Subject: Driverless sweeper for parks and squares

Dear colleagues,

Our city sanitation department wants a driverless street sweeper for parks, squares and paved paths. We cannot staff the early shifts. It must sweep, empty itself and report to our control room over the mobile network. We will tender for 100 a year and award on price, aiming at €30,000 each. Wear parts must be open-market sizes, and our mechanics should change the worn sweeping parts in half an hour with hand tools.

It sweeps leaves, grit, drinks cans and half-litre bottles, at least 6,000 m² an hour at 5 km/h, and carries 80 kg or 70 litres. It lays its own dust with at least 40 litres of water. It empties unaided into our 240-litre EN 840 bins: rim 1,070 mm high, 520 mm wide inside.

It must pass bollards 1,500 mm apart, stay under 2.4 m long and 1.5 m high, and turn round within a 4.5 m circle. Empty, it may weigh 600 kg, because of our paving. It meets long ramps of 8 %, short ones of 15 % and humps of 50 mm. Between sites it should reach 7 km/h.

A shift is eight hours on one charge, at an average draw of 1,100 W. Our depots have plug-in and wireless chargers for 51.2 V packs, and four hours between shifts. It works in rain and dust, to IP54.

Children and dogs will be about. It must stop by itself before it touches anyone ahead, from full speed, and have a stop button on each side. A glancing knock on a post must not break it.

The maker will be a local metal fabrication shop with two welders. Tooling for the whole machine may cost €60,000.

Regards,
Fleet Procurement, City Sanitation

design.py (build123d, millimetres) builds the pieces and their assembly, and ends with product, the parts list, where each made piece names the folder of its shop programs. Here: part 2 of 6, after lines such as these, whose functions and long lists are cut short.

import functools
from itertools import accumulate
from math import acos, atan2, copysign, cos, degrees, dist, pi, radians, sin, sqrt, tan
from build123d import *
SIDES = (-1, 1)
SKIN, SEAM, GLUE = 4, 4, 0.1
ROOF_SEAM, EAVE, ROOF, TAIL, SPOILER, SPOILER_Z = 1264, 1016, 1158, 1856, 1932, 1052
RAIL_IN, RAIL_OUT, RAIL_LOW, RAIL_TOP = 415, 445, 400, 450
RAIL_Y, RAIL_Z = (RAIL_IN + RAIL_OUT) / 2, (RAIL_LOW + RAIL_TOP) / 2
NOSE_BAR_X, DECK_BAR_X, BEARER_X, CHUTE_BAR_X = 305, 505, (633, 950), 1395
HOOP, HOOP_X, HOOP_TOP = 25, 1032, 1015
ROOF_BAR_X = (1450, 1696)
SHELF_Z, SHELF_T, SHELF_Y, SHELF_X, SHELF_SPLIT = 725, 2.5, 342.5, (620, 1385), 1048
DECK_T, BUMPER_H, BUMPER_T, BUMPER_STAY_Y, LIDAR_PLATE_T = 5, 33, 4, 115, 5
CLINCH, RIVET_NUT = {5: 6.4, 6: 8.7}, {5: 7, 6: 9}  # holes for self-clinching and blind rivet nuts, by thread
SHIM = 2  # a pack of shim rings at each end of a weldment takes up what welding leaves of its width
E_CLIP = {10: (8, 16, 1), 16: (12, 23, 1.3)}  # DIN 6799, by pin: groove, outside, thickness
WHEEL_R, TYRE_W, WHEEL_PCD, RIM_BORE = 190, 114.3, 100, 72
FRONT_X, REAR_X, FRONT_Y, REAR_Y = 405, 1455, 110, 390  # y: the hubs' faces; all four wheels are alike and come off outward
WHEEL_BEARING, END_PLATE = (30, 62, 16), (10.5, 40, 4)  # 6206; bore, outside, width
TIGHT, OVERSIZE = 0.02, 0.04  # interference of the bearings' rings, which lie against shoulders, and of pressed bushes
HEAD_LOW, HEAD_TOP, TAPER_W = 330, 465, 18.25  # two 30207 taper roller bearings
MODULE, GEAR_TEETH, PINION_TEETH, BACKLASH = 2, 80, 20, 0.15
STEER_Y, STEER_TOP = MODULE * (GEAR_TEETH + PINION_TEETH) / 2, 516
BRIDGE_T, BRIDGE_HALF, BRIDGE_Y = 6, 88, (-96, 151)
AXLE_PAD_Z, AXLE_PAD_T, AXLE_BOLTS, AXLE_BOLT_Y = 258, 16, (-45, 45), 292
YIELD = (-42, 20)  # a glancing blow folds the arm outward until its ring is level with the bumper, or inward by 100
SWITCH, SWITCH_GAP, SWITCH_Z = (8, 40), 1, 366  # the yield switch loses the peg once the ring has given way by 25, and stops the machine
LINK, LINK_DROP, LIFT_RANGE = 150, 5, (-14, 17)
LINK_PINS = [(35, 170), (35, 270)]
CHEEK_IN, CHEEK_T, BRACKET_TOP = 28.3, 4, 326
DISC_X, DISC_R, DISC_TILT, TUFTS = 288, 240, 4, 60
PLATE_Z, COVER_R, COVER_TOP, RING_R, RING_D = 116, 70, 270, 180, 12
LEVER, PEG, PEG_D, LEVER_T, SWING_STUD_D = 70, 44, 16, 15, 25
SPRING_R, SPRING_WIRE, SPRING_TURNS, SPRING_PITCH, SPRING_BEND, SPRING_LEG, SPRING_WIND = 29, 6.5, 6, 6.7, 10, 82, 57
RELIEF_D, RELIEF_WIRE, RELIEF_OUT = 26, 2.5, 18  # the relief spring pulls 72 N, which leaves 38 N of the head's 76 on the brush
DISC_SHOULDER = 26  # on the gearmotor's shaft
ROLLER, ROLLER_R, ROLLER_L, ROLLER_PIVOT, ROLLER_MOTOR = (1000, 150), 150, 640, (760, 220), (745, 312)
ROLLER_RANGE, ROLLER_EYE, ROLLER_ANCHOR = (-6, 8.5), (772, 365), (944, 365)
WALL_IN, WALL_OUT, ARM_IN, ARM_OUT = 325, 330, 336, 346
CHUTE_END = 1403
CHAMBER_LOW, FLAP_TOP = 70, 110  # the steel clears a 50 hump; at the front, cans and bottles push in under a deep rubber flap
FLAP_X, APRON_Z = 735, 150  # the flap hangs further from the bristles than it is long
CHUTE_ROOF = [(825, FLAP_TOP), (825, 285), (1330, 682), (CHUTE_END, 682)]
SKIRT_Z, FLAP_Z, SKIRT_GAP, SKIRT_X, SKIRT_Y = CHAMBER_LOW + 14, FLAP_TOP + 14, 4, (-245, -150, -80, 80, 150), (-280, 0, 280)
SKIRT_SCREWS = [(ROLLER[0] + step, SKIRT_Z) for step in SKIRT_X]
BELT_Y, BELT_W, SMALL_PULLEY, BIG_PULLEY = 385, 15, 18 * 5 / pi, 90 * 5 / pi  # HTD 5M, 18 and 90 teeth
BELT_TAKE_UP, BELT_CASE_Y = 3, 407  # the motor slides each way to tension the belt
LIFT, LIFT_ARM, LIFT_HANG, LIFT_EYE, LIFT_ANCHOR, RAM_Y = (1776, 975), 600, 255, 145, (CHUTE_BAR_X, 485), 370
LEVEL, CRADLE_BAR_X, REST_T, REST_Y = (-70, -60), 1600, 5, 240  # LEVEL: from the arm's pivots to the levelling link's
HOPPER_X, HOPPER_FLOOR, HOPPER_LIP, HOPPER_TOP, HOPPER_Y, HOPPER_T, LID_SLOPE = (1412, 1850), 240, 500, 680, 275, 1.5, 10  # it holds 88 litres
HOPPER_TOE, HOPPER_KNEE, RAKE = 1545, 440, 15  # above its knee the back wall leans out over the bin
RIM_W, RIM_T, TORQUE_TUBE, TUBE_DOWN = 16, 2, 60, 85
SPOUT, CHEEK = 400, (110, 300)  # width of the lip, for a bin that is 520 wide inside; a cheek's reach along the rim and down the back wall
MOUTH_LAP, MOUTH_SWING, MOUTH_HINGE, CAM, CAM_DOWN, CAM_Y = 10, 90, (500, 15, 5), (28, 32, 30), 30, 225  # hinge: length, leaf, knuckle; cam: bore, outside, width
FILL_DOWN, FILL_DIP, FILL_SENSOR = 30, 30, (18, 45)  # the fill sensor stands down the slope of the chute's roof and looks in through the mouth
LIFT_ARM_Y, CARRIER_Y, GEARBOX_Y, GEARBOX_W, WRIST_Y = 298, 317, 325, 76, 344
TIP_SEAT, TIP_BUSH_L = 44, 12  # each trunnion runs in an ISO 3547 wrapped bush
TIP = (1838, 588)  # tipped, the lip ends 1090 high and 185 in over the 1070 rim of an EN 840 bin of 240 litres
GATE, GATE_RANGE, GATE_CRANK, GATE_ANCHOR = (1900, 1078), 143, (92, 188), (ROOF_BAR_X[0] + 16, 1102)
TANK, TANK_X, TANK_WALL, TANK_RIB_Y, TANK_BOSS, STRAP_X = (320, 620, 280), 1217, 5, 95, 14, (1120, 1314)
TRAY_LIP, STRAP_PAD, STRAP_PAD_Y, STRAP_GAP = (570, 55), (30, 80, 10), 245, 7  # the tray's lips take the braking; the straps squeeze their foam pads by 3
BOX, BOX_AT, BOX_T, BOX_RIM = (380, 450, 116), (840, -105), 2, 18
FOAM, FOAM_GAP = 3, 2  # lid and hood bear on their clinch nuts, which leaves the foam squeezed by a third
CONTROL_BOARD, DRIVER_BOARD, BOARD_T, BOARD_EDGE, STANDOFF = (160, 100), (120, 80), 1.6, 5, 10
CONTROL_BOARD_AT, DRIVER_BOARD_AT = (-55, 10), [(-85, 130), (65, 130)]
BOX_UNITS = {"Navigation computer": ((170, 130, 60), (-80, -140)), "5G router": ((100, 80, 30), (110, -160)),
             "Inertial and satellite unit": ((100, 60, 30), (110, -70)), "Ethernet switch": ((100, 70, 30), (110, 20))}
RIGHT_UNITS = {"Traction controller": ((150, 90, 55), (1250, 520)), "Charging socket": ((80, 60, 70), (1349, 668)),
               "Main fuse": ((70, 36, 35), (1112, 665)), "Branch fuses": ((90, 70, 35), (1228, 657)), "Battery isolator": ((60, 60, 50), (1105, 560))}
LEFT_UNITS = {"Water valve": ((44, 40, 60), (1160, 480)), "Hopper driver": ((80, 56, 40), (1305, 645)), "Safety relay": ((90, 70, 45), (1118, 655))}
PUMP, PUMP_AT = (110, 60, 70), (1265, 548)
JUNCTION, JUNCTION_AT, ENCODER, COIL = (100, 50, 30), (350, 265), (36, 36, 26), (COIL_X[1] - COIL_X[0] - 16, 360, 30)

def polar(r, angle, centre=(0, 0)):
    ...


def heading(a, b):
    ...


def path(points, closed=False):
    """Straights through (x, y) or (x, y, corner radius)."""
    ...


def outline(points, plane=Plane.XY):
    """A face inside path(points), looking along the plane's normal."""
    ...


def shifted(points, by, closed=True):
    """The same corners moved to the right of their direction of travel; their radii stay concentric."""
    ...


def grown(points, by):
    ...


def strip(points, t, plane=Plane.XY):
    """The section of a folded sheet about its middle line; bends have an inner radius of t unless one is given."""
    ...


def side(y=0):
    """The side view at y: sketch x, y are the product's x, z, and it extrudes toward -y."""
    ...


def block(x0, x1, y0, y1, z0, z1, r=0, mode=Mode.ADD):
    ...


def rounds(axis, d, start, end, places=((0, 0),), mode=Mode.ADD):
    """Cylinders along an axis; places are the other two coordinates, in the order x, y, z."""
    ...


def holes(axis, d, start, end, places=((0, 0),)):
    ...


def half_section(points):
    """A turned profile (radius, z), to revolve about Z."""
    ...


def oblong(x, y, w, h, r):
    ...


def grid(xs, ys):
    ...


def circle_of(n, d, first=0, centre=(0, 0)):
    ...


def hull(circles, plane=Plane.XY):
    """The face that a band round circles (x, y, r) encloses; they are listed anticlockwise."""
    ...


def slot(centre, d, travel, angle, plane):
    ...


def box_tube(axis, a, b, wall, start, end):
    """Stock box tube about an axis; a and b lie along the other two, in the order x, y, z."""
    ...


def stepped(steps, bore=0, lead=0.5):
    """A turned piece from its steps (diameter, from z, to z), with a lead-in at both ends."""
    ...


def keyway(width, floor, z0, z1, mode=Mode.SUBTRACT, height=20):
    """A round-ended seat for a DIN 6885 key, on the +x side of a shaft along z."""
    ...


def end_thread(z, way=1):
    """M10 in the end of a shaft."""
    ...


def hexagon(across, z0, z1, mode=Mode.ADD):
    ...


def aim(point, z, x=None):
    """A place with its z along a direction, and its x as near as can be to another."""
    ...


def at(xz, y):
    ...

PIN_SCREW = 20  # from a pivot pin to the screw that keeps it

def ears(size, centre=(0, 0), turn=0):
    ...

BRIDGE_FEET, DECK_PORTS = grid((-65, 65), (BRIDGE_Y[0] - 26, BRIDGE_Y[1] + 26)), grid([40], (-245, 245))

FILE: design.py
def make_door_lug():
    """Its foot stands ahead of its hole, clear of the actuator's gearbox."""
    (x, z), foot = GATE_ANCHOR, ROOF_BAR_X[0]
    with BuildPart() as p:
        extrude(outline([(foot - 12, HOOP_TOP), (foot + 12, HOOP_TOP), (x - 2, z - 55, 40), (x + 13.2, z - 2, 13), (x + 13.2, z + 15, 12), (foot - 12, z + 15, 12)], side(5)), 10)
        holes("y", 14.2, -5, 5, [GATE_ANCHOR])
    return p.part


def make_hinge_plate():
    with BuildPart() as p:
        x = LIFT[0] + 25
        extrude(outline([(x, 960), (x + 12, 960), (TAIL - 12, 1032, 20), (GATE[0] + 18, GATE[1] - 14, 14), (GATE[0] + 18, GATE[1] + 18, 14), (x, 1062, 6)], side(4)), 8)
        holes("y", 10, -4, 4, [GATE])
    return p.part


def make_stud(shoulder, d=20, pin=10, eye=20):
    """Carries an eye, from z = 0 up, and its DIN 6799 clip."""
    (groove, _, thick), free = E_CLIP[pin], eye + 0.4
    with BuildPart() as p:
        end = free + thick + 0.05
        stepped([(d, -shoulder, 0), (pin - 0.06, 0, free), (groove, free, end), (pin - 0.06, end, end + 2.5)])
    return p.part


def make_pin(grip, pin=10):
    """A headed pin with a groove for a DIN 6799 clip; its shank points to -z."""
    groove, _, thick = E_CLIP[pin]
    with BuildPart() as p:
        end = grip + thick + 0.05
        stepped([(pin - 0.06, -end - 2.5, -end), (groove, -end, -grip), (pin - 0.06, -grip, 0), (pin + 5, 0, 3)])
    return p.part


def make_spacer(bore, outside, long):
    with BuildPart() as p:
        stepped([(outside, 0, long)], bore)
    return p.part


def make_pivot_pin():
    with BuildPart() as p:
        stepped([(19.95, -56, 0), (54, 0, 5)], lead=1)
        holes("z", 6.6, 0, 5, [(PIN_SCREW, 0)])
    return p.part


BUSH_GAP = SHIM + 2.3  # from the end of a tube to its post: the bush's flange, the shims and 0.3 of play
PIVOT_HALF = RAIL_IN - BUSH_GAP


def make_pivot_tube():
    """Its seats are reamed in line once its arms are welded on."""
    with BuildPart() as p:
        rounds("y", 34, -PIVOT_HALF, PIVOT_HALF)
        holes("y", 24, -PIVOT_HALF, PIVOT_HALF)
        for s in SIDES:
            holes("y", 25, s * (PIVOT_HALF - 28), s * PIVOT_HALF)
    return p.part


# ---- Steering and wheels

HEAD_SEATS = (TAPER_W + 9, TAPER_W)  # depths from below and from above


def make_head_tube(stock=0):
    """Its seats keep some stock, and are bored in line once the frame is welded."""
    with BuildPart() as p:
        high = HEAD_TOP - HEAD_LOW
        stepped([(88, 0, high)], 64)
        for end, way, deep in zip((0, high), (1, -1), HEAD_SEATS):
            r, lead = (72 - TIGHT) / 2 - stock, 0.5 + stock
            revolve(half_section([(0, end), (r + lead, end), (r, end + way * lead), (r, end + way * deep), (0, end + way * deep)]), Axis.Z, mode=Mode.SUBTRACT)
    return p.part


KINGPIN_KEY, KINGPIN_TOP = (10, 12.5, HEAD_TOP + 2, HEAD_TOP + 24), HEAD_TOP + 42


def make_kingpin():
    with BuildPart() as p:
        stepped([(58, WHEEL_R - 30, WHEEL_R + 32), (45, WHEEL_R + 32, HEAD_LOW + 9), (35 + TIGHT, HEAD_LOW + 9, HEAD_LOW + 28),
                 (34.96, HEAD_LOW + 30, HEAD_TOP + 26), (27.5, HEAD_TOP + 26, HEAD_TOP + 29), (30, HEAD_TOP + 29, KINGPIN_TOP)], lead=1)
        holes("y", AXLE_D + 0.2, -30, 30, [(0, WHEEL_R)])
        keyway(*KINGPIN_KEY)
    return p.part


HUB_L, AXLE_D = 70, 38


def make_front_axle():
    stub, shoulder = WHEEL_BEARING[0] - 0.02, FRONT_Y - HUB_L
    with BuildPart() as p:
        stepped([(stub, -FRONT_Y + 0.5, -shoulder), (AXLE_D, -shoulder, shoulder), (stub, shoulder, FRONT_Y - 0.5)], lead=1)
        fillet([e for e in p.edges().filter_by(GeomType.CIRCLE) if e.radius < AXLE_D / 2 - 1 and round(abs(e.center().Z)) == shoulder], 1)
        for s in SIDES:
            end_thread(s * (FRONT_Y - 0.5), s)
    return p.part


def make_wheel_hub():
    _, seat, wide = WHEEL_BEARING
    with BuildPart() as p:  # seats for two bearings, and a pilot for the rim
        stepped([(76, -HUB_L, -12), (124, -12, 0), (RIM_BORE - 0.2, 0, 4)], seat - 12)
        holes("z", seat - TIGHT, -HUB_L, wide - HUB_L)
        holes("z", seat - TIGHT, -wide, 4)
        chamfer([e for e in p.edges().filter_by(GeomType.CIRCLE) if round(2 * e.radius) == seat and round(e.center().Z) in (4, -HUB_L)], 0.5)
        holes("z", 10, -12, 0, circle_of(4, WHEEL_PCD, 45))
    return p.part


def involute(teeth, z):
    """The outline of a 20 degree spur gear with a tooth on +x."""
    pitch = MODULE * teeth / 2
    base, root, tip = pitch * cos(radians(20)), pitch - 1.25 * MODULE, pitch + MODULE

    def half(r):
        lean = acos(base / max(r, base))
        return degrees((pi * MODULE / 2 - BACKLASH) / (2 * pitch) + tan(radians(20)) - radians(20) - tan(lean) + lean)

    radii, edges = [max(base, root) + (tip - max(base, root)) * k / 4 for k in range(5)], []
    for k in range(teeth):
        a, b = 360 * k / teeth, 360 * (k + 1) / teeth
        for s in SIDES:
            edges.append(Edge.make_spline([Vector(polar(r, a + s * half(r))) for r in radii]))
            if base > root:
                edges.append(Edge.make_line(*(polar(r, a + s * half(r)) for r in (root, base))))
        edges.append(Edge.make_three_point_arc(*(polar(tip, a + s * half(tip)) for s in (-1, 0, 1))))
        edges.append(Edge.make_line(polar(root, a + half(root)), polar(root, b - half(root))))
    return Pos(0, 0, z) * Face(Wire.combine(edges)[0])


def make_steering_gear():
    with BuildPart() as p:
        stepped([(48, 0, 8)], 35)
        extrude(involute(GEAR_TEETH, 7), 20, dir=(0, 0, 1))
        holes("z", 35, 0, 27)
        block(0, 20.8, -5, 5, 0, 27, mode=Mode.SUBTRACT)
    return p.part


def make_steering_pinion():
    with BuildPart() as p:
        extrude(involute(PINION_TEETH, 0), 22, dir=(0, 0, 1))
        stepped([(32, 21, 34)])
        holes("z", 16, 0, 34)
        block(0, 10.3, -2.5, 2.5, 0, 34, mode=Mode.SUBTRACT)
        holes("y", 5, -20, 0, [(0, 28)])
    return p.part


SERVO_PCD = 84


def make_steering_bridge():
    (left, right), foot, top = BRIDGE_Y, RAIL_TOP + DECK_T + BRIDGE_T / 2, STEER_TOP - BRIDGE_T / 2
    with BuildPart() as p:
        line = [(left - 42, foot), (left, foot), (left, top), (right, top), (right, foot), (right + 42, foot)]
        extrude(strip(line, BRIDGE_T, Plane.YZ.offset(-BRIDGE_HALF)), 2 * BRIDGE_HALF)
        holes("z", 7, 0, top, BRIDGE_FEET)  # their play sets the backlash
        holes("z", 50.3, foot, STEER_TOP, [(0, STEER_Y)])
        holes("z", 6, foot, STEER_TOP, circle_of(4, SERVO_PCD, 45, (0, STEER_Y)))
        holes("z", 20, foot, STEER_TOP)
        holes("z", 5, foot, STEER_TOP, ears(ENCODER))
    return p.part


def make_gear_guard():
    """Closes an end of the steering bridge."""
    left, right, foot = BRIDGE_Y[0] - 1, BRIDGE_Y[1] + 1, RAIL_TOP + DECK_T + 1
    with BuildPart() as p:
        extrude(outline([(left, foot), (right, foot), (right, STEER_TOP - 2, 10), (left, STEER_TOP - 2, 10)], Plane.YZ.offset(-1.5)), 3)
    return p.part


# ---- Disc brush arms

SLEEVE_LOW, SLEEVE_TOP = BRACKET_TOP + 9, RAIL_TOP + 12


def make_swing_sleeve(bored=True):
    """It is bored through for its bushes once the frame is welded."""
    with BuildPart() as p:
        stepped([(39.92, SLEEVE_LOW, BRACKET_TOP + LEVER_T + 0.6), (45, BRACKET_TOP + LEVER_T + 0.6, SLEEVE_TOP)], 29.2)
        if bored:
            holes("z", 30, SLEEVE_LOW, SLEEVE_TOP)
    return p.part


SWING_TOP = RAIL_TOP + 14.2


def make_swing_pin():
    with BuildPart() as p:
        stepped([(25, BRACKET_TOP - 12, BRACKET_TOP), (39.92, BRACKET_TOP, SLEEVE_LOW - 2.1), (24.94, SLEEVE_LOW - 2.1, SWING_TOP)], lead=1)
        end_thread(SWING_TOP)
    return p.part


def make_swing_lever():
    """The actuator turns it; the yield spring keeps the arm's peg in line with its pin until the brush strikes something."""
    first, last, play = 90 - YIELD[1], 90 - YIELD[0], 0.5
    ends = [first + degrees(play / PEG), (first + last) / 2, last - degrees(play / PEG)]
    with BuildPart() as p:
        extrude(hull([(0, 0, 32), (*polar(PEG, first), 24), (0, LEVER, 16), (*polar(PEG, last), 24)], Plane.XY.offset(-LEVER_T / 2)), LEVER_T)
        with BuildSketch():
            SlotArc(Edge.make_three_point_arc(*(polar(PEG, a) for a in ends)), PEG_D + 2 * play)
        extrude(amount=LEVER_T, both=True, mode=Mode.SUBTRACT)
        holes("z", 44, -LEVER_T, LEVER_T)
        holes("z", 12, -LEVER_T, LEVER_T, [(0, LEVER)])
    return p.part


LEVER_TOP, SWING_RAM_Z, PEG_TOP = BRACKET_TOP + 0.3 + LEVER_T, BRACKET_TOP - 10, RAIL_LOW - DECK_T - 3
SPRING_Z, LEG_Y = LEVER_TOP + SPRING_WIRE / 2 + 0.1, (PEG_D + SPRING_WIRE) / 2
SPRING_LAP = 90 - degrees(acos((LEG_Y - SPRING_BEND) / (SPRING_R + SPRING_BEND)))  # how far each end of the coil runs past the pegs


def make_yield_spring():
    """A centring torsion spring round the sleeve. Its crossed legs clasp both peg and pin, so it winds up whichever way the arm is pushed."""
    high = SPRING_PITCH * (SPRING_TURNS + SPRING_LAP / 180)
    with BuildPart() as p:
        rounds("z", 2 * SPRING_R + SPRING_WIRE + 0.1, -SPRING_WIRE / 2 - 0.05, high + SPRING_WIRE / 2 + 0.05)
        holes("z", 2 * SPRING_R - SPRING_WIRE - 0.1, -SPRING_WIRE, high + SPRING_WIRE)
        for s, z in zip(SIDES, (0, high)):
            centre = polar(SPRING_R + SPRING_BEND, s * SPRING_LAP)
            bend = Edge.make_three_point_arc(*(polar(SPRING_BEND, s * a, centre) for a in (180 + SPRING_LAP, 135, 90)))
            leg = Pos(0, 0, z) * Wire([bend, Edge.make_line(bend @ 1, (SPRING_LEG, s * LEG_Y))])
            sweep(Plane(leg @ 0, z_dir=leg % 0) * Face(Wire.make_circle(SPRING_WIRE / 2)), leg)
    return p.part


def make_spring_peg():
    with BuildPart() as p:
        stepped([(14, BRACKET_TOP - 10, BRACKET_TOP), (PEG_D, BRACKET_TOP, PEG_TOP)])
    return p.part


def make_lever_pin():
    """Takes the actuator's eye under the lever, and the spring's legs and the yield switch above it."""
    with BuildPart() as p:
        clip, under = SWING_RAM_Z - 10.2, LEVER_TOP - LEVER_T
        stepped([(9.94, clip - 3.55, clip - 1.05), (8, clip - 1.05, clip), (9.94, clip, under), (12 + OVERSIZE, under, LEVER_TOP), (PEG_D, LEVER_TOP, PEG_TOP)])
        holes("y", SWITCH[0], -PEG_D, PEG_D, [(0, SWITCH_Z)])
    return p.part


def make_swing_stud():
    return make_stud(RAIL_LOW - BRACKET_TOP - 0.2, SWING_STUD_D)


def make_spring_pin(grip):
    """A link pin with a neck on its head for a loop of the relief spring."""
    groove, _, thick = E_CLIP[10]
    with BuildPart() as p:
        end, near, far = grip + thick + 0.05, RELIEF_OUT - 2, RELIEF_OUT + 2
        stepped([(9.94, -end - 2.5, -end), (groove, -end, -grip), (9.94, -grip, 0), (16, 0, near), (10, near, far), (16, far, far + 3)])
    return p.part


def make_bracket_top():
    with BuildPart() as p:
        block(-28, 68, -36, 36, -3, 3, 8)
        extrude(hull([(0, 8, 27), (0, PEG, 13)], Plane.XY.offset(-3)), 6)
        holes("z", 25.2, -3, 3)
        holes("z", 14.2, -3, 3, [(0, PEG)])
    return p.part


def make_bracket_cheek():
    with BuildPart() as p:
        extrude(outline([(-24, BRACKET_TOP - 6), (-24, 230, 20), (8, 145, 12), (60, 145, 12), (66, BRACKET_TOP - 6)], side(CHEEK_T / 2)), CHEEK_T)
        holes("y", 10.2, -CHEEK_T, CHEEK_T, LINK_PINS)
    return p.part


def make_lift_link():
    with BuildPart() as p:
        extrude(strip([(-25.5, -14), (-25.5, 19.5), (25.5, 19.5), (25.5, -14)], 3, Plane.YZ.offset(-14)), LINK + 28)
        holes("y", 12, -30, 30, [(0, 0), (LINK, 0)])
    return p.part


CARRIER_PINS = [polar(LINK, -LINK_DROP, pin) for pin in LINK_PINS]
DISC = Pos(DISC_X, 0, DISC_R * sin(radians(DISC_TILT))) * Rot(0, DISC_TILT, 0)  # the disc's own frame, in its arm
COVER_RIM, COVER_WALL, COVER_DRAFT, DISC_MOTOR_PCD, BRUSH_PCD = PLATE_Z + 2, 3, tan(radians(1)), 104, 72


def cover_side(z, wall=0):
    return COVER_R - 0.5 - wall - (z - COVER_RIM) * COVER_DRAFT


COVER_SCREWS = [aim((x, s * cover_side(PLATE_Z + 22), PLATE_Z + 22), (0, s, COVER_DRAFT)) for x, s in grid((-66, -46), SIDES)]


def cover_holes(d):
    add([spot * Pos(0, 0, -8) * Solid.make_cylinder(d / 2, 9) for spot in COVER_SCREWS], mode=Mode.SUBTRACT)


def make_carrier_cheek():
    """In the disc's frame."""
    (x0, z0), (x1, z1) = pins = [tuple((DISC.inverse() * Pos(at(pin, 0))).position)[::2] for pin in CARRIER_PINS]
    with BuildPart() as p:
        extrude(outline([(x0 - 16, PLATE_Z + 4, 6), (-56, PLATE_Z + 4), (-56, PLATE_Z + 40, 20), (x1 + 18, z1 + 16, 12), (x1 - 17, z1 + 16, 12)], side(CHEEK_T / 2)), CHEEK_T)
        holes("y", 10.2, -CHEEK_T, CHEEK_T, pins)
    return p.part


def make_motor_plate():
    tab = [(cover_side(z, COVER_WALL + 2.05), z) for z in (PLATE_Z + 2, PLATE_Z + 32)]
    with BuildPart() as p:
        extrude(strip([(-y, z) for y, z in tab[::-1]] + tab, 4, Plane.YZ.offset(-92)), 58)
        extrude(outline([(-34, -52), (-28, -52), (-28, -62), (62, -62, 61), (62, 62, 61), (-28, 62), (-28, 52), (-34, 52)], Plane.XY.offset(PLATE_Z)), 4)
        holes("z", 50.3, 0, 200)
        holes("z", CLINCH[6], 0, 200, circle_of(4, DISC_MOTOR_PCD, 45))
        cover_holes(4)
    return p.part


def cover_body(wall=0):
    """The can over a disc's motor, with the hump over its carrier."""
    top, back = COVER_TOP - wall, wall - 96
    hump = [(-4, COVER_RIM), (-4, top - 26), (wall / 2 - 60, top - 38, 24 - wall), (back + 70 * COVER_DRAFT, COVER_RIM + 70 - wall / 3, 16 - wall), (back, COVER_RIM)]
    with BuildPart() as p:
        extrude(outline(hump, side(COVER_R)), 2 * COVER_R)
        extrude(outline([(s * cover_side(z, wall), z) for s, z in ((-1, COVER_RIM), (1, COVER_RIM), (1, top), (-1, top))], Plane.YZ), -100, mode=Mode.INTERSECT)
        revolve(half_section([(0, COVER_RIM), (COVER_R - wall, COVER_RIM), (cover_side(top, wall) + 0.5, top, 22 - wall), (0, top)]), Axis.Z)
    return p.part


def cover_notch():
    return Solid.extrude(outline([(-56, COVER_RIM), (56, COVER_RIM), (53, COVER_TOP - 52, 5), (-53, COVER_TOP - 52, 5)], Plane.YZ.offset(-69.5)), (-30, 0, 0))


def make_motor_cover():
    with BuildPart() as p:
        add(cover_body())
        add([cover_body(COVER_WALL), cover_notch()], mode=Mode.SUBTRACT)
        cover_holes(4.5)
    return p.part


RING_LEG, RING_BEND = (-85, 36), 25
RING_TURN = degrees(acos((RING_LEG[0] + RING_BEND) / (RING_R - RING_BEND)))


def make_guard_ring():
    edges = [Edge.make_three_point_arc(*(polar(RING_R, a) for a in (-RING_TURN, 0, RING_TURN)))]
    for s in SIDES:
        centre = polar(RING_R - RING_BEND, s * RING_TURN)
        edges.append(Edge.make_three_point_arc(*(polar(RING_BEND, s * a, centre) for a in (RING_TURN, 150, 180))))
        edges.append(Edge.make_line((RING_LEG[0], centre[1]), (RING_LEG[0], s * RING_LEG[1])))
    with BuildPart() as p:
        line = Wire.combine(edges)[0]
        sweep(Plane(line @ 0, z_dir=line % 0) * Face(Wire.make_circle(RING_D / 2)), line)
    return p.part


def make_nozzle_tab():
    with BuildPart() as p:
        block(-14, 22, -13, 13, 0, 4, 4)
        holes("z", 10.5, 0, 4)
    return p.part


BRUSH_TOP = 92


def make_disc_hub():
    with BuildPart() as p:  # 20 shaft, 6 key, three M8
        stepped([(40, BRUSH_TOP - 10, BRUSH_TOP), (94, BRUSH_TOP, BRUSH_TOP + 12), (40, BRUSH_TOP + 12, PLATE_Z - 3)], 20)
        block(0, 12.8, -3, 3, 0, PLATE_Z, mode=Mode.SUBTRACT)
        holes("z", 8, 0, PLATE_Z, circle_of(3, BRUSH_PCD, 60))
    return p.part


# ---- Roller

def arch_over_roller(half, top, foot=40):
    x, z = ROLLER
    return outline([(x - half, foot), (x + half, foot), (x + half, z + top, 0.9 * half), (x - half, z + top, 0.9 * half)], side(3))


ROLLER_DOOR_SCREWS = [(ROLLER[0] + s * x, ROLLER[1] + z) for s in SIDES for x, z in ((167, -20), (90, 148))]


def make_chamber_wall(s):
    """The right one carries the supply; the roller comes out through the left one."""
    half, units = (WALL_OUT - WALL_IN) / 2, RIGHT_UNITS if s > 0 else LEFT_UNITS | {"Water pump": (PUMP, PUMP_AT)}
    with BuildPart() as p:
        extrude(outline([(819, CHAMBER_LOW, 4), (1190, CHAMBER_LOW, 10), (1290, AXLE_PAD_Z + 6, 30), (REAR_X + 65, AXLE_PAD_Z + 6, 6), (REAR_X + 65, AXLE_PAD_Z + 70, 20),
                         (CHUTE_BAR_X + 25, RAIL_LOW), (CHUTE_BAR_X - 15.3, RAIL_LOW), (CHUTE_BAR_X - 15.3, RAIL_TOP + 0.3), (CHUTE_END + 8, RAIL_TOP + 0.3),
                         (CHUTE_END + 8, SHELF_Z - 4, 6), (1055, SHELF_Z - 4, 20), (1036, RAIL_TOP + 20, 10), (BEARER_X[1] + 15.3, RAIL_Z + 10),
                         (BEARER_X[1] + 15.3, RAIL_LOW), (819, RAIL_LOW, 6)], side(half)), 2 * half)
        extrude(arch_over_roller(28, 66) if s > 0 else arch_over_roller(ROLLER_R + 6, ROLLER_R + 6), 6, mode=Mode.SUBTRACT)
        holes("y", 5, -half, half, SKIRT_SCREWS[1:] if s > 0 else ROLLER_DOOR_SCREWS)
        holes("y", 5, -half, half, [e for unit in units.values() for e in ears(*unit)])
        if s < 0:
            holes("y", 20.2, -half, half, [ROLLER_ANCHOR])
    return p.part


def make_roller_door():
    with BuildPart() as p:
        extrude(Pos(0, -2, 0) * arch_over_roller(ROLLER_R + 27, ROLLER_R + 27, CHAMBER_LOW), 2)
        extrude(arch_over_roller(28, 66), 6, mode=Mode.SUBTRACT)
        holes("y", 5.5, -1, 1, ROLLER_DOOR_SCREWS)
        holes("y", CLINCH[5], -1, 1, SKIRT_SCREWS[1:])
    return p.part


def make_chute_sheet(line, screws_z):
    with BuildPart() as p:
        extrude(strip(line, 2, side(WALL_IN)), 2 * WALL_IN)
        holes("x", CLINCH[5], line[0][0] - 2, line[0][0] + 2, grid(SKIRT_Y, [screws_z]))
    return p.part


CHUTE_SLOPE = heading(*CHUTE_ROOF[1:3])
FILL_PORT = aim(at(polar(-FILL_DOWN, CHUTE_SLOPE, CHUTE_ROOF[2]), 0), at(polar(1, CHUTE_SLOPE + 90), 0)) * Pos(0, 0, 1)
FILL_LEAN = Rot(0, CHUTE_SLOPE + FILL_DIP - 90, 0)


def make_chute_roof():
    with BuildPart() as p:
        add(make_chute_sheet(CHUTE_ROOF, APRON_Z))
        extrude(FILL_PORT * Face(Wire.make_circle(12)), -2, mode=Mode.SUBTRACT)
    return p.part


def make_sensor_seat():
    """Holds the fill sensor aslant, and back from the flying grit."""
    with BuildPart() as p:
        stepped([(38, -10, 12), (26, 12, 36)], FILL_SENSOR[0] + 0.3)
        split(bisect_by=Plane(FILL_LEAN.inverse()).offset(GLUE), keep=Keep.TOP)
    return p.part


APRON_Y = (-WALL_OUT - 2, WALL_OUT)  # its ends lie flush with the roller door and the right wall


def make_apron():
    """Roofs the room ahead of the brush and carries the front skirt; it is screwed on once the roller hangs."""
    back, floor, half = CHUTE_ROOF[0][0] - 2, FLAP_TOP + 1, WALL_IN - 4
    ends = [y - s for y, s in zip(APRON_Y, SIDES)]
    with BuildPart() as p:
        extrude(strip([(FLAP_X, FLAP_Z + 14), (FLAP_X, floor), (back, floor), (back, APRON_Z + 12)], 2, side(half)), 2 * half)
        extrude(strip([(ends[0], CHAMBER_LOW), (ends[0], floor), (ends[1], floor), (ends[1], CHAMBER_LOW)], 2, Plane.YZ.offset(FLAP_X + 5)), back - FLAP_X - 10)
        holes("x", CLINCH[5], FLAP_X - 2, FLAP_X + 2, grid(SKIRT_Y, [FLAP_Z]))
        holes("x", 5.5, back - 2, back + 2, grid(SKIRT_Y, [APRON_Z]))
        holes("y", CLINCH[5], *APRON_Y, SKIRT_SCREWS[:1])
    return p.part


MOUTH = oblong(0, (HOPPER_LIP + HOPPER_TOP) / 2, 2 * HOPPER_Y - 44, HOPPER_TOP - HOPPER_LIP - 44, 10)


def make_chute_end():
    with BuildPart() as p:
        extrude(outline(oblong(0, 585, 2 * WALL_IN, 196, 0), Plane.YZ.offset(CHUTE_END)), 2)
        extrude(outline(MOUTH, Plane.YZ.offset(CHUTE_END)), 2, mode=Mode.SUBTRACT)
    return p.part


def make_gasket(opening, wide, thick):
    with BuildPart() as p:
        extrude(outline(grown(opening, wide)), thick)
        extrude(outline(opening), thick, mode=Mode.SUBTRACT)
    return p.part


def make_flap(spots, more, drop, thick):
    """A skirt or its clamp strip, with its holes along x."""
    with BuildPart() as p:
        block(spots[0] - more, spots[-1] + more, -drop, 11, 0, thick, 3)
        holes("z", 5.5, 0, thick, grid(spots, [0]))
    return p.part


BEARING_BOLTS, ROLLER_MOTOR_PCD = grid((ROLLER[0] - 45, ROLLER[0] + 45), [ROLLER[1]]), 90  # UCFL204
BELT_WAY, IDLER_BOLTS = heading(ROLLER_MOTOR, ROLLER), grid([797], (195, 245))
MOTOR_BOLTS, CASE_POSTS = circle_of(4, ROLLER_MOTOR_PCD, BELT_WAY, ROLLER_MOTOR), [polar(r, BELT_WAY, ROLLER_MOTOR) for r in (125, 205)]


def make_roller_arm(driving):
    """The idler arm is bolted on; the play in its holes levels the roller."""
    ends = [(*BEARING_BOLTS[0], 30), (*BEARING_BOLTS[1], 24)]
    with BuildPart() as p:
        extrude(hull([(*ROLLER_PIVOT, 30), *ends, (*ROLLER_MOTOR, 62)] if driving else [(*IDLER_BOLTS[0], 15), *ends, (*IDLER_BOLTS[1], 15)], side(5)), 10)
        holes("y", 34.3, -5, 5, [ROLLER_PIVOT, ROLLER] if driving else [ROLLER])
        holes("y", 10, -5, 5, BEARING_BOLTS)
        if driving:
            slots = [slot(centre, d, 2 * BELT_TAKE_UP, BELT_WAY, side(5)) for d, centre in [(40.3, ROLLER_MOTOR), *grid([9], MOTOR_BOLTS)]]
            extrude(Sketch(slots), 10, mode=Mode.SUBTRACT)
            holes("y", 6, -5, 5, CASE_POSTS)
        else:
            holes("y", 11, -5, 5, IDLER_BOLTS)
    return p.part


def make_idler_flange():
    """Takes the idler arm's bolts and the actuator's stud."""
    with BuildPart() as p:
        extrude(hull([(*ROLLER_PIVOT, 28), *((*bolt, 14) for bolt in IDLER_BOLTS), (*ROLLER_EYE, 20)], side(5)), 10)
        holes("y", 34.3, -5, 5, [ROLLER_PIVOT])
        holes("y", 20.2, -5, 5, [ROLLER_EYE])
        holes("y", 10, -5, 5, IDLER_BOLTS)
    return p.part


def belt_band():
    """The middle of one half of the band round the belt; x runs from the motor to the roller."""
    small, big, apart = SMALL_PULLEY / 2 + 12, BIG_PULLEY / 2 + 10, dist(ROLLER_MOTOR, ROLLER)
    lean = acos((big - small) / apart)
    front, back = ((x, small / sin(lean) + x / tan(lean), r - 6) for x, r in ((-small, small), (apart + big, big)))
    return [(front[0], 0), front, back, (back[0], 0)]


def belt_plate(y):
    corners = belt_band()[1:3]
    extrude(Pos(at(ROLLER_MOTOR, 0)) * Rot(0, -BELT_WAY, 0) * outline(grown(corners + [(x, -z, r) for x, z, r in corners[::-1]], 2), side(y + 2)), 2)
    holes("y", 6.6, y, y + 2, CASE_POSTS)


def make_belt_case():
    with BuildPart() as p:
        belt_plate(ARM_OUT)
        windows = [hull([(*ROLLER_MOTOR, 23.5), (*MOTOR_BOLTS[0], 13)], side(ARM_OUT + 2)), slot(ROLLER, 63, 54, 0, side(ARM_OUT + 2))]
        extrude(Sketch(windows), 2, mode=Mode.SUBTRACT)
    return p.part


CASE_DEPTH = BELT_CASE_Y - ARM_OUT - 2


def make_belt_band():
    with BuildPart() as p:
        extrude(strip(belt_band(), 2, side(CASE_DEPTH / 2)), CASE_DEPTH)
    return p.part


def make_belt_cover():
    with BuildPart() as p:
        belt_plate(BELT_CASE_Y)
    return p.part


ROLLER_PIN_Y, PULLEY_KEY = ROLLER_L / 2 - 25, (6, 6.5, BELT_Y - 4, BELT_Y + 18)


def make_roller_shaft():
    with BuildPart() as p:
        stepped([(20, -382, BELT_Y + 20)], lead=1)
        holes("x", 8, -10, 10, [(0, ROLLER_PIN_Y)])
        keyway(*PULLEY_KEY)
    return p.part


def make_roller_hub():
    with BuildPart() as p:
        stepped([(79.7, -20, 25.1), (98, 25.1, 28), (28, 28, ARM_OUT + 1.9 - ROLLER_PIN_Y)], 20.1, 1)  # its neck reaches the bearing
        holes("x", 8, -40, 40)
    return p.part


# ---- Hopper, lift and dust filter

WRIST = polar(LIFT_ARM, LIFT_HANG, LIFT)
LEVEL_FOOT, CRADLE_BAR = (WRIST[0] + LEVEL[0], WRIST[1] + LEVEL[1]), (CRADLE_BAR_X, HOPPER_FLOOR - REST_T - 15)
HOPPER_BACK = HOPPER_TOP + (HOPPER_X[1] - HOPPER_X[0]) * tan(radians(LID_SLOPE))
HOPPER_HEEL = HOPPER_X[1] - (HOPPER_BACK - HOPPER_KNEE) * tan(radians(RAKE))
HOPPER = [(HOPPER_X[0], HOPPER_TOP), (HOPPER_X[0], HOPPER_LIP), (HOPPER_TOE, HOPPER_FLOOR), (HOPPER_HEEL, HOPPER_FLOOR), (HOPPER_HEEL, HOPPER_KNEE), (HOPPER_X[1], HOPPER_BACK)]
HOPPER_IN, TRUNNION_PCD, PAD_Y = HOPPER_Y - HOPPER_T, 70, HOPPER_Y + 6
TRUNNION_BOLTS = [polar(TRUNNION_PCD / 2, 45 * (k - 2.5)) for k in range(6)]  # all behind the back wall
TIP_FRAME = Pos(at(TIP, 0)) * Rot(0, RAKE, 0)  # its z runs up the back wall
TUBE_AT = ((TIP_FRAME.inverse() * Pos(at(HOPPER[-1], 0))).position.X + TORQUE_TUBE / 2, -TUBE_DOWN)


def make_hopper_trough():
    """Front wall and floor; the back is a sheet of its own, which leaves room for the brake's ram."""
    with BuildPart() as p:
        extrude(strip([spot[:2] for spot in shifted(HOPPER[:4], -HOPPER_T / 2, closed=False)], HOPPER_T, side(HOPPER_IN)), 2 * HOPPER_IN)
        extrude(outline(MOUTH, Plane.YZ.offset(HOPPER_X[0] - 1)), 5, mode=Mode.SUBTRACT)
    return p.part

def make_hopper_back():
    line = [(HOPPER_HEEL, HOPPER_FLOOR + HOPPER_T), HOPPER[-2], polar(HOPPER_T / 2, -90 - RAKE, HOPPER[-1])]
    with BuildPart() as p:
        extrude(strip([spot[:2] for spot in shifted(line, -HOPPER_T / 2, closed=False)], HOPPER_T, side(HOPPER_IN)), 2 * HOPPER_IN)
    return p.part


def make_hopper_side():
    with BuildPart() as p:
        extrude(outline([(*spot, 3) for spot in HOPPER], side(HOPPER_T / 2)), HOPPER_T)
    return p.part


def make_trunnion_pad():
    """Joins a trunnion to the torque tube and to the hopper's side; in the tip's frame."""
    with BuildPart() as p:
        extrude(hull([(0, 0, 48), (-85, -165, 34), (*TUBE_AT, 48)], side(3)), 6)
        holes("y", 30.2, -3, 3)
        holes("y", 9, -3, 3, TRUNNION_BOLTS)
    return p.part


def make_torque_tube():
    """Carries the tipping torque from the driven side to the other."""
    with BuildPart() as p:
        box_tube("y", TORQUE_TUBE, TORQUE_TUBE, 2, -HOPPER_Y, HOPPER_Y)
    return p.part


LID_L = dist(HOPPER[0], HOPPER[-1])
RIM = Pos(at(HOPPER[0], 0)) * Rot(0, -LID_SLOPE, 0) * Pos(0, 0, -RIM_T)  # underside of the rim, from the front wall
RIM_END = LID_L - (HOPPER_T + RIM_T * sin(radians(RAKE + LID_SLOPE))) / cos(radians(RAKE + LID_SLOPE))


def make_hopper_rim():
    """Stiffens the top edges, faces the gasket and caps the cheeks."""
    inner = HOPPER_Y - RIM_W
    shoulder = RIM_END - CHEEK[0] * (inner - SPOUT / 2) / (HOPPER_IN - SPOUT / 2)
    half = [(HOPPER_T + 0.1, HOPPER_IN), (RIM_END, HOPPER_IN), (RIM_END, SPOUT / 2), (shoulder, inner, 30), (RIM_W, inner, 20)]
    with BuildPart() as p:
        extrude(outline(half + [(x, -y, *r) for x, y, *r in half[::-1]]), RIM_T)
    return p.part


def cheek_corners(s):
    """Where a cheek meets the lip, the rim and the corner of the hopper, and its middle plane."""
    lip, rim, corner = ((RIM * Pos(x, s * y, 0)).position for x, y in ((RIM_END, SPOUT / 2), (RIM_END - CHEEK[0], HOPPER_IN), (RIM_END, HOPPER_IN)))
    foot = corner + Vector(at(polar(CHEEK[1], -90 - RAKE), 0))
    return (lip, rim, foot), Plane(lip, rim - lip, (rim - lip).cross(foot - lip)).offset(s * HOPPER_T / 2)


def make_spout_cheek():
    corners, plane = cheek_corners(1)
    with BuildPart() as p:
        extrude(outline([(*tuple(plane.to_local_coords(c))[:2], 1) for c in corners], Plane.XY.offset(-HOPPER_T / 2)), HOPPER_T)
    return p.part


FLAP_OFF = MOUTH_HINGE[2] / 2 + 0.1  # from the hinge's pin to the front wall
FLAP_PIVOT, CAM_AT = (HOPPER_X[0] + HOPPER_T + FLAP_OFF, MOUTH[2][1] + 4), (-FLAP_OFF - CAM[1] / 2, -CAM_DOWN)


def make_mouth_flap():
    """Hangs inside the mouth, where the load presses it shut; about its hinge, and drawn shut."""
    x, foot, half = HOPPER_T / 2 - FLAP_OFF, MOUTH[0][1] - MOUTH_LAP - FLAP_PIVOT[1], MOUTH[2][0] + MOUTH_LAP
    with BuildPart() as p:
        extrude(strip([(x, -3), (x, foot), (x + 12, foot)], HOPPER_T, side(half)), 2 * half)
    return p.part


def make_flap_finger():
    """Hangs from the chute's roof and meets a cam, so the flap opens over the last 50 of the hopper's way home."""
    top, tip, low = CHUTE_ROOF[-1][1] - 1, FLAP_PIVOT[0] + CAM_DOWN - CAM[1] / 2, FLAP_PIVOT[1] - 58
    with BuildPart() as p:
        extrude(outline([(CHUTE_END - 60, top), (CHUTE_END, top), (CHUTE_END, MOUTH[2][1] - 8, 4), (tip, MOUTH[2][1] - 10, 4), (tip, low, 4), (CHUTE_END, low, 20)], side(2.5)), 5)
    return p.part


JOURNAL_L = GEARBOX_Y + 1 - PAD_Y
TIP_KEY, TRUNNION_L = (8, 11, JOURNAL_L + 6, JOURNAL_L + 69), JOURNAL_L + GEARBOX_W - 2


def make_trunnion(driving):
    """The gearmotor holds the driving one against its shoulder; the idler floats in its bush."""
    ends = [(39.92, 12, JOURNAL_L), (29.97, JOURNAL_L, TRUNNION_L)] if driving else [(39.92, 12, JOURNAL_L + 12)]
    with BuildPart() as p:
        stepped([(30, -4, 0), (90, 0, 12), *ends], lead=1)
        holes("z", 8, 0, 12, TRUNNION_BOLTS)
        if driving:
            keyway(*TIP_KEY)
            end_thread(TRUNNION_L)
    return p.part


def make_lift_arm():
    with BuildPart() as p:
        box_tube("x", 30, 60, 3, -30, LIFT_ARM + 32)
        for x, d in ((0, 34.2), (LIFT_EYE, 28.2), (LIFT_ARM, 34.2)):
            holes("y", d, -15, 15, [(x, 0)])
    return p.part


ARM_EYE_L = 32


def make_arm_eye():
    """The pair is reamed in line once the arms are welded."""
    return make_ring(25, 34, ARM_EYE_L)


GEARBOX_PCD, CARRIER_ELBOW = 112, (1715, 490, 45)


def make_tip_carrier(seat=TIP_SEAT):
    """A side of the cradle, which the links keep level; its elbow clears the bin's rim. Both seats are bored H7 in line once the cradle is welded."""
    with BuildPart() as p:
        extrude(hull([(*LEVEL_FOOT, 22), (*CRADLE_BAR, 34), CARRIER_ELBOW], side(4)), 8)
        extrude(hull([CARRIER_ELBOW, (*TIP, 68)], side(4)), 8)
        holes("y", 70, -4, 4, [(CRADLE_BAR_X + 15, LEVEL_FOOT[1] - 30)])
        holes("y", seat, -4, 4, [TIP])
        holes("y", 36.2, -4, 4, [WRIST])
        holes("y", 20.2, -4, 4, [LEVEL_FOOT])
        holes("y", 8, -4, 4, circle_of(4, GEARBOX_PCD, 45 - RAKE, TIP))
    return p.part


def make_wrist_boss(bore=20):
    with BuildPart() as p:
        stepped([(36, CARRIER_Y - GEARBOX_Y, 0), (55, 0, WRIST_Y - GEARBOX_Y)], bore)
        holes("z", 6, 6, WRIST_Y - GEARBOX_Y, [(PIN_SCREW, 0)])
        holes("z", 5, 3, 6, [(PIN_SCREW, 0)])
    return p.part


def make_cradle_bar():
    with BuildPart() as p:
        box_tube("y", 50, 30, 2, -CARRIER_Y, CARRIER_Y)
    return p.part


def make_pad(long, wide, thick):
    with BuildPart() as p:
        extrude(outline(oblong(0, 0, long, wide, 3)), thick)
    return p.part


def make_level_link():
    with BuildPart() as p:
        extrude(hull([(0, 0, 14), (LIFT_ARM, 0, 14)], side(4)), 8)
        holes("y", 12, -4, 4, [(0, 0), (LIFT_ARM, 0)])
    return p.part


LID = Pos(at(HOPPER[0], 0)) * Rot(0, -LID_SLOPE, 0) * Pos(LID_L / 2, 0, 7)  # underside of the filter deck
FILTER, HOOD, HOOD_RIM = (340, 400, 60), (350, 410, 100), 20
FILTER_FLANGE, FILTER_SCREWS = (384, 500, 4), grid((-110, 110), (-238, 238))
FAN_X, FAN_PCD, SHAKER, SHAKER_GLAND = -32, 226, ((70, 40, 34), (60, 0)), (125, 0)
GRATE_T, MOUNTS, MOUNT_D = 4, grid((-120, 120), (-140, 140)), 25
MOUNT_L = 3 + FOAM_GAP + HOOD[2] - BOX_T - FILTER[2] - GRATE_T  # 40 when free: the filter lifts the grate by 1


def rim_screws(size, rim, on_ends, on_sides):
    """on_ends and on_sides: places along the edges, in thirds of their length from the middle."""
    xs, ys = ([s * (span / 2 + rim - 8) for s in SIDES] for span in size[:2])
    return grid(xs, [k * size[1] / 3 for k in on_ends]) + grid([k * size[0] / 3 for k in on_sides], ys)


HOOD_SCREWS, LID_SCREWS = rim_screws(HOOD, HOOD_RIM, [0], SIDES), rim_screws(BOX, BOX_RIM, (-1, 0, 1), (-1, 0, 1))


def make_filter_deck():
    with BuildPart() as p:
        block(-LID_L / 2 - 3, LID_L / 2 + 6, -HOPPER_Y - 4, HOPPER_Y + 4, 0, 3, 6)
        extrude(outline(oblong(0, 0, FILTER[0] + 3, FILTER[1] + 3, 8)), 3, mode=Mode.SUBTRACT)
        holes("z", CLINCH[6], 0, 3, FILTER_SCREWS)
        holes("z", CLINCH[5], 0, 3, HOOD_SCREWS)
    return p.part


def deck_z(x):
    return HOPPER_TOP + (x - HOPPER_X[0]) * tan(radians(LID_SLOPE)) + 10 / cos(radians(LID_SLOPE))


def make_deck_hanger(x):
    with BuildPart() as p:
        box_tube("z", HOOP, HOOP, 2, -10, HOOP_TOP - HOOP - deck_z(x))
        split(bisect_by=Plane((0, 0, 0), z_dir=at(polar(1, 90 + LID_SLOPE), 0)), keep=Keep.TOP)
    return p.part


def trough(size):
    """Floor and sides of a welded box; two ends and a rim close it."""
    wall = size[1] / 2 - BOX_T / 2
    line = [(-wall, size[2] - BOX_T), (-wall, BOX_T / 2), (wall, BOX_T / 2), (wall, size[2] - BOX_T)]
    extrude(strip(line, BOX_T, Plane.YZ.offset(BOX_T - size[0] / 2)), size[0] - 2 * BOX_T)


def make_box_end(size, glands=()):
    half, top = size[1] / 2, size[2] - BOX_T
    with BuildPart() as p:
        extrude(outline([(-half, 0, 2 * BOX_T), (half, 0, 2 * BOX_T), (half, top), (-half, top)], Plane.YZ.offset(-BOX_T / 2)), BOX_T)
        if glands:
            holes("x", 16.3, -BOX_T, BOX_T, grid(glands, [GLAND_Z]))
    return p.part


def box_mouth(size):
    return oblong(0, 0, size[0] - 2 * BOX_T, size[1] - 2 * BOX_T, 3)


def make_box_rim(size, rim, screws, hole):
    with BuildPart() as p:
        extrude(outline(grown(box_mouth(size), rim + BOX_T)), BOX_T)
        extrude(outline(box_mouth(size)), BOX_T, mode=Mode.SUBTRACT)
        holes("z", hole, 0, BOX_T, screws)
    return p.part


def make_filter_hood():
    """Lies upside down in the product."""
    with BuildPart() as p:
        trough(HOOD)
        holes("z", 100, 0, 2, [(FAN_X, 0)])
        holes("z", CLINCH[5], 0, 2, circle_of(4, FAN_PCD, 0, (FAN_X, 0)))
        holes("z", 6.6, 0, 2, MOUNTS)
        holes("z", 16.3, 0, 2, [SHAKER_GLAND])
    return p.part


def make_shaker_grate():
    """Hangs on rubber inside the hood and carries the vibrator; its two bars bear on the tip of every pleat."""
    (x, y), middle = MOUNTS[-1], SHAKER[1][0]
    with BuildPart() as p:
        block(middle - 22, middle + 22, -y, y, 0, GRATE_T)
        for s in SIDES:
            block(-x - 22, x + 22, s * y - 14, s * y + 14, 0, GRATE_T, 8)
        holes("z", 6, 0, GRATE_T, MOUNTS)
        holes("z", 5, 0, GRATE_T, ears(*SHAKER, 90))
    return p.part


# ---- Water and controls

TANK_PORTS = [(-40, 45), (-40, TANK[2] - 45)]  # the outlet in the left wall, and a filler in each
OVERFLOW = (5, -230)  # in the top; it is the breather too, and has over four times the filler's area


def tank_body(wall=0):
    with BuildPart() as p:
        block(wall - TANK[0] / 2, TANK[0] / 2 - wall, wall - TANK[1] / 2, TANK[1] / 2 - wall, wall, TANK[2] - wall)
        fillet(p.edges(), 25 - wall)
        for s in SIDES:
            rib = side(s * TANK_RIB_Y) * path(oblong(0, TANK[2] / 2, TANK[0] + 24, TANK[2] + 24, 37), closed=True)
            sweep(Plane(rib @ 0, z_dir=rib % 0) * Face(Wire.make_circle(20 + wall)), rib, mode=Mode.SUBTRACT)
    return p.part


def make_tank():
    with BuildPart() as p:
        add(tank_body())
        add(tank_body(TANK_WALL), mode=Mode.SUBTRACT)
        holes("y", 24, -TANK[1], 0, TANK_PORTS)
        holes("y", 24, 0, TANK[1], TANK_PORTS[1:])
        holes("z", 24, TANK[2] / 2, TANK[2], [(0, 0), OVERFLOW])
    return p.part


def make_tank_strap():
    line = [(TANK[1] / 2 + 1.5, TANK[2] + STRAP_GAP + 1), (TANK[1] / 2 + 1.5, 1), (SHELF_Y + 12, 1)]
    with BuildPart() as p:
        extrude(strip([(-y, z) for y, z in line[::-1]] + line, 2, Plane.YZ.offset(-15)), 30)
        holes("z", 6.6, 0, 2, [(0, s * SHELF_Y) for s in SIDES])
    return p.part


GLAND_Z, FRONT_GLANDS, SIDE_GLANDS = 82.5, range(-200, 165, 28), {-1: [110, 140], 1: range(-165, 166, 30)}


def board_holes(size, centre=(0, 0)):
    return [(centre[0] + i * (size[0] / 2 - BOARD_EDGE), centre[1] + j * (size[1] / 2 - BOARD_EDGE)) for i, j in grid(SIDES, SIDES)]


STANDOFFS = board_holes(CONTROL_BOARD, CONTROL_BOARD_AT) + [h for spot in DRIVER_BOARD_AT for h in board_holes(DRIVER_BOARD, spot)]


def make_control_box():
    with BuildPart() as p:
        trough(BOX)
        holes("z", 5.5, 0, BOX_T, [e for unit in BOX_UNITS.values() for e in ears(*unit)])
        holes("z", 4.2, 0, BOX_T, STANDOFFS)
        for s in SIDES:
            holes("y", 16.3, 0, s * BOX[1], grid(SIDE_GLANDS[s], [GLAND_Z]))
    return p.part


def make_box_lid():
    with BuildPart() as p:
        extrude(outline(grown(box_mouth(BOX), BOX_RIM + BOX_T)), BOX_T)
        holes("z", 5.5, 0, BOX_T, LID_SCREWS)
    return p.part


def make_board(size):
    with BuildPart() as p:
        extrude(outline(oblong(0, 0, *size, 0)), BOARD_T)
        holes("z", 3.2, 0, BOARD_T, board_holes(size))
    return p.part


# ---- Bought parts, drawn to their outside sizes

@functools.cache
def make_screw(name):
    standard, size = name.split()
    d, length = (float(v) for v in size[1:].split("x"))
    with BuildPart() as p:
        rounds("z", d, -length, 0)
        if standard == "ISO4762":
            stepped([({5: 8.5, 6: 10, 8: 13, 10: 16}[d], 0, d)], lead=0.3)
            hexagon({5: 4, 6: 5, 8: 6, 10: 8}[d], d / 2, d, Mode.SUBTRACT)
        elif standard == "ISO4017":
            hexagon({8: 13, 10: 16}[d], 0, 0.64 * d)
        elif standard == "ISO4026":
            hexagon(d / 2, -3, 0, Mode.SUBTRACT)
        else:
            r, high = {3: (2.8, 2.4), 4: (3.8, 2.2), 5: (4.75, 2.75), 6: (5.25, 3.3)}[d]
            revolve(half_section([(0, 0), (r, 0), (r, high / 4), (0.65 * r, high, d / 3), (0, high)]), Axis.Z)
            hexagon(0.6 * d, high / 3, high, Mode.SUBTRACT)
    return p.part


def make_nut(d, across, high):
    with BuildPart() as p:
        hexagon(across, 0, high)
        holes("z", d, 0, high)
    return p.part


def make_ring(bore, outside, wide):
    with BuildPart() as p:
        rounds("z", outside, 0, wide)
        if bore:
            holes("z", bore, 0, wide)
    return p.part


def make_bearing_ring(d, wide, race, taper=False):
    """An inner or outer ring, from its seat d to the middle of the balls or rollers."""
    r = race / 2 + copysign(0.02, d - race)
    track = [(r + 3, wide), (r - 3, 0)] if taper else [(r, wide), (r, wide - 4), (r + 3, wide - 4), (r + 3, 4), (r, 4), (r, 0)]
    with BuildPart() as p:
        revolve(half_section([(d / 2, 0, 1.1), (d / 2, wide, 1.1), *track]), Axis.Z)
    return p.part


def make_bush(bore, outside, long, flange, thick):
    """The flange stands on z = 0, the sleeve points to -z."""
    with BuildPart() as p:
        stepped([(outside, -long, 0), (flange, 0, thick)], bore, 0.3)
    return p.part


def make_e_clip(pin):
    groove, outside, thick = E_CLIP[pin]
    with BuildPart() as p:
        add(make_ring(groove, outside, thick))
        extrude(outline([(0, -0.3 * groove), (groove, -0.5 * groove), (groove, 0.5 * groove), (0, 0.3 * groove)]), 2, mode=Mode.SUBTRACT)
    return p.part


def make_rivet_nut(d):
    with BuildPart() as p:
        stepped([(RIVET_NUT[d], -14, 0)], d, 0.2)
    return p.part


def make_grommet():
    with BuildPart() as p:
        stepped([(65, -2, 0), (60, 0, DECK_T), (65, DECK_T, DECK_T + 2)], 50)
    return p.part


def make_tank_boss():
    with BuildPart() as p:
        stepped([(23.8, -TANK_WALL, 0), (40, 0, 4), (32, 4, TANK_BOSS)], 16)
    return p.part


def make_overflow():
    with BuildPart() as p:
        stepped([(23.8, -TANK_WALL, 0), (40, 0, 4), (28, 4, 50)])
        rounds("y", 24, -45, 0, [(0, 35)])
        holes("z", 19, -TANK_WALL, 46)
        holes("y", 18.5, -45, 0, [(0, 35)])
    return p.part


def make_level_probe():
    with BuildPart() as p:
        stepped([(10, 15 - TANK[2] - TANK_BOSS, -12), (16, -12, 1), (26, 1, 22)], lead=1)
        hexagon(30, 0, 8)
    return p.part


def make_key(seat, height):
    with BuildPart() as p:
        keyway(seat[0] - 0.03, *seat[1:], Mode.ADD, height)  # h9
    return p.part


def make_lock_nut():
    with BuildPart() as p:
        stepped([(45, 0, 9)], 30, 1)
        with PolarLocations(22.5, 4):
            Box(4, 5, 30, mode=Mode.SUBTRACT)
    return p.part


def make_tyre():
    half = TYRE_W / 2
    tread = [(WHEEL_R - deep, z + step) for z in (-30, -12, 12, 30) for deep, step in ((0, -3), (6, -2), (6, 2), (0, 3))]
    with BuildPart() as p:
        revolve(Pos(0, 0, 5) * half_section([(102, 10 - half), (135, -half, 40), (WHEEL_R, -half, 20), *tread, (WHEEL_R, half, 20), (135, half, 40), (102, half - 10)]), Axis.Z)
    return p.part


def make_rim():
    with BuildPart() as p:
        revolve(half_section([(RIM_BORE / 2, 0), (98, 0), (98, -40), (102, -40), (102, 50), (98, 50), (98, 5), (RIM_BORE / 2, 5)]), Axis.Z)
        holes("z", 11, 0, 5, circle_of(4, WHEEL_PCD, 45))
    return p.part


def make_transaxle():
    with BuildPart() as p:
        extrude(hull([(0, 0, 84), (-115, 0, 66)], side(45)), 110)
        fillet(p.edges().filter_by(Axis.Y, reverse=True), 12)
        rounds("y", 60, 18 - REAR_Y, REAR_Y - 18)
        rounds("y", 124, 45, 205, [(-115, 0)])  # motor
        rounds("y", 100, 205, 250, [(-115, 0)])  # brake and encoder
        block(-140, -90, 100, 150, -80, -50, 5)  # terminal box
        for s in SIDES:
            y, top = s * AXLE_BOLT_Y, AXLE_PAD_Z - WHEEL_R
            block(-20, 20, y - 22, y + 22, 16, top, 6)
            block(-60, 60, y - 22, y + 22, top - AXLE_PAD_T, top, 6)
            holes("z", 10, top - AXLE_PAD_T, top, grid(AXLE_BOLTS, [y]))
            holes("y", 35.06, s * 100, s * REAR_Y)
            holes("y", 47, s * (REAR_Y - 50.1), s * (REAR_Y - 39.9))
    return p.part


def make_half_shaft():
    with BuildPart() as p:
        stepped([(35, 110 - REAR_Y, -50), (45, -50, -40), (35, -40, -12), (124, -12, 0), (RIM_BORE - 0.2, 0, 4)])
        holes("z", 10, -12, 0, circle_of(4, WHEEL_PCD, 45))
    return p.part


def motor_bore(shaft):
    """Where a motor's shaft runs, from its front face at z = 0."""
    holes("z", shaft + 0.06, -60, 50)
    holes("z", shaft + 12, 19.9, 30.1)


def make_motor_shaft(shaft, out, key):
    with BuildPart() as p:
        stepped([(shaft, -out, 20), (shaft + 10, 20, 30), (shaft, 30, 48)])
        keyway(*key)
    return p.part


DISC_SHAFT_END = BRUSH_TOP - PLATE_Z - 13


def make_disc_shaft():
    """It ends 1 short of the hub's underside, so the end screw draws the hub up against the shoulder."""
    with BuildPart() as p:
        stepped([(20, DISC_SHAFT_END, -7), (DISC_SHOULDER, -7, 20), (DISC_SHOULDER + 10, 20, 30), (DISC_SHOULDER, 30, 48)])
        keyway(*DISC_KEY)
        holes("z", 10, DISC_SHAFT_END, DISC_SHAFT_END + 22)
    return p.part


RELIEF_SPAN = dist(LINK_PINS[1], CARRIER_PINS[0])


def make_relief_spring():
    """Along x, with its loops round two 10 necks."""
    inside = RELIEF_D - 2 * RELIEF_WIRE
    loops = grid((inside / 2 - 5.02, RELIEF_SPAN - inside / 2 + 5.02), [0])
    with BuildPart() as p:
        rounds("x", RELIEF_D, loops[0][0] + inside / 2 + 1, loops[1][0] - inside / 2 - 1)
        rounds("y", RELIEF_D, -RELIEF_WIRE / 2, RELIEF_WIRE / 2, loops)
        holes("y", inside, -RELIEF_WIRE, RELIEF_WIRE, loops)
    return p.part


SERVO_KEY, DISC_KEY, ROLLER_KEY = (5, 5, -43, -23), (6, 6.5, -35, -10), (4, 3.5, -66, -48)


def make_steering_servo():
    with BuildPart() as p:
        block(-38, 38, -38, 38, 0, 10, 6)
        stepped([(50, -3, 0), (68, 0, 85)])
        block(-28, 28, -28, 28, 85, 190, 8)
        stepped([(52, 190, 215)], lead=3)
        block(28, 44, -12, 12, 160, 185)
        holes("z", 6.6, 0, 10, circle_of(4, SERVO_PCD, 45))
        motor_bore(16)
    return p.part
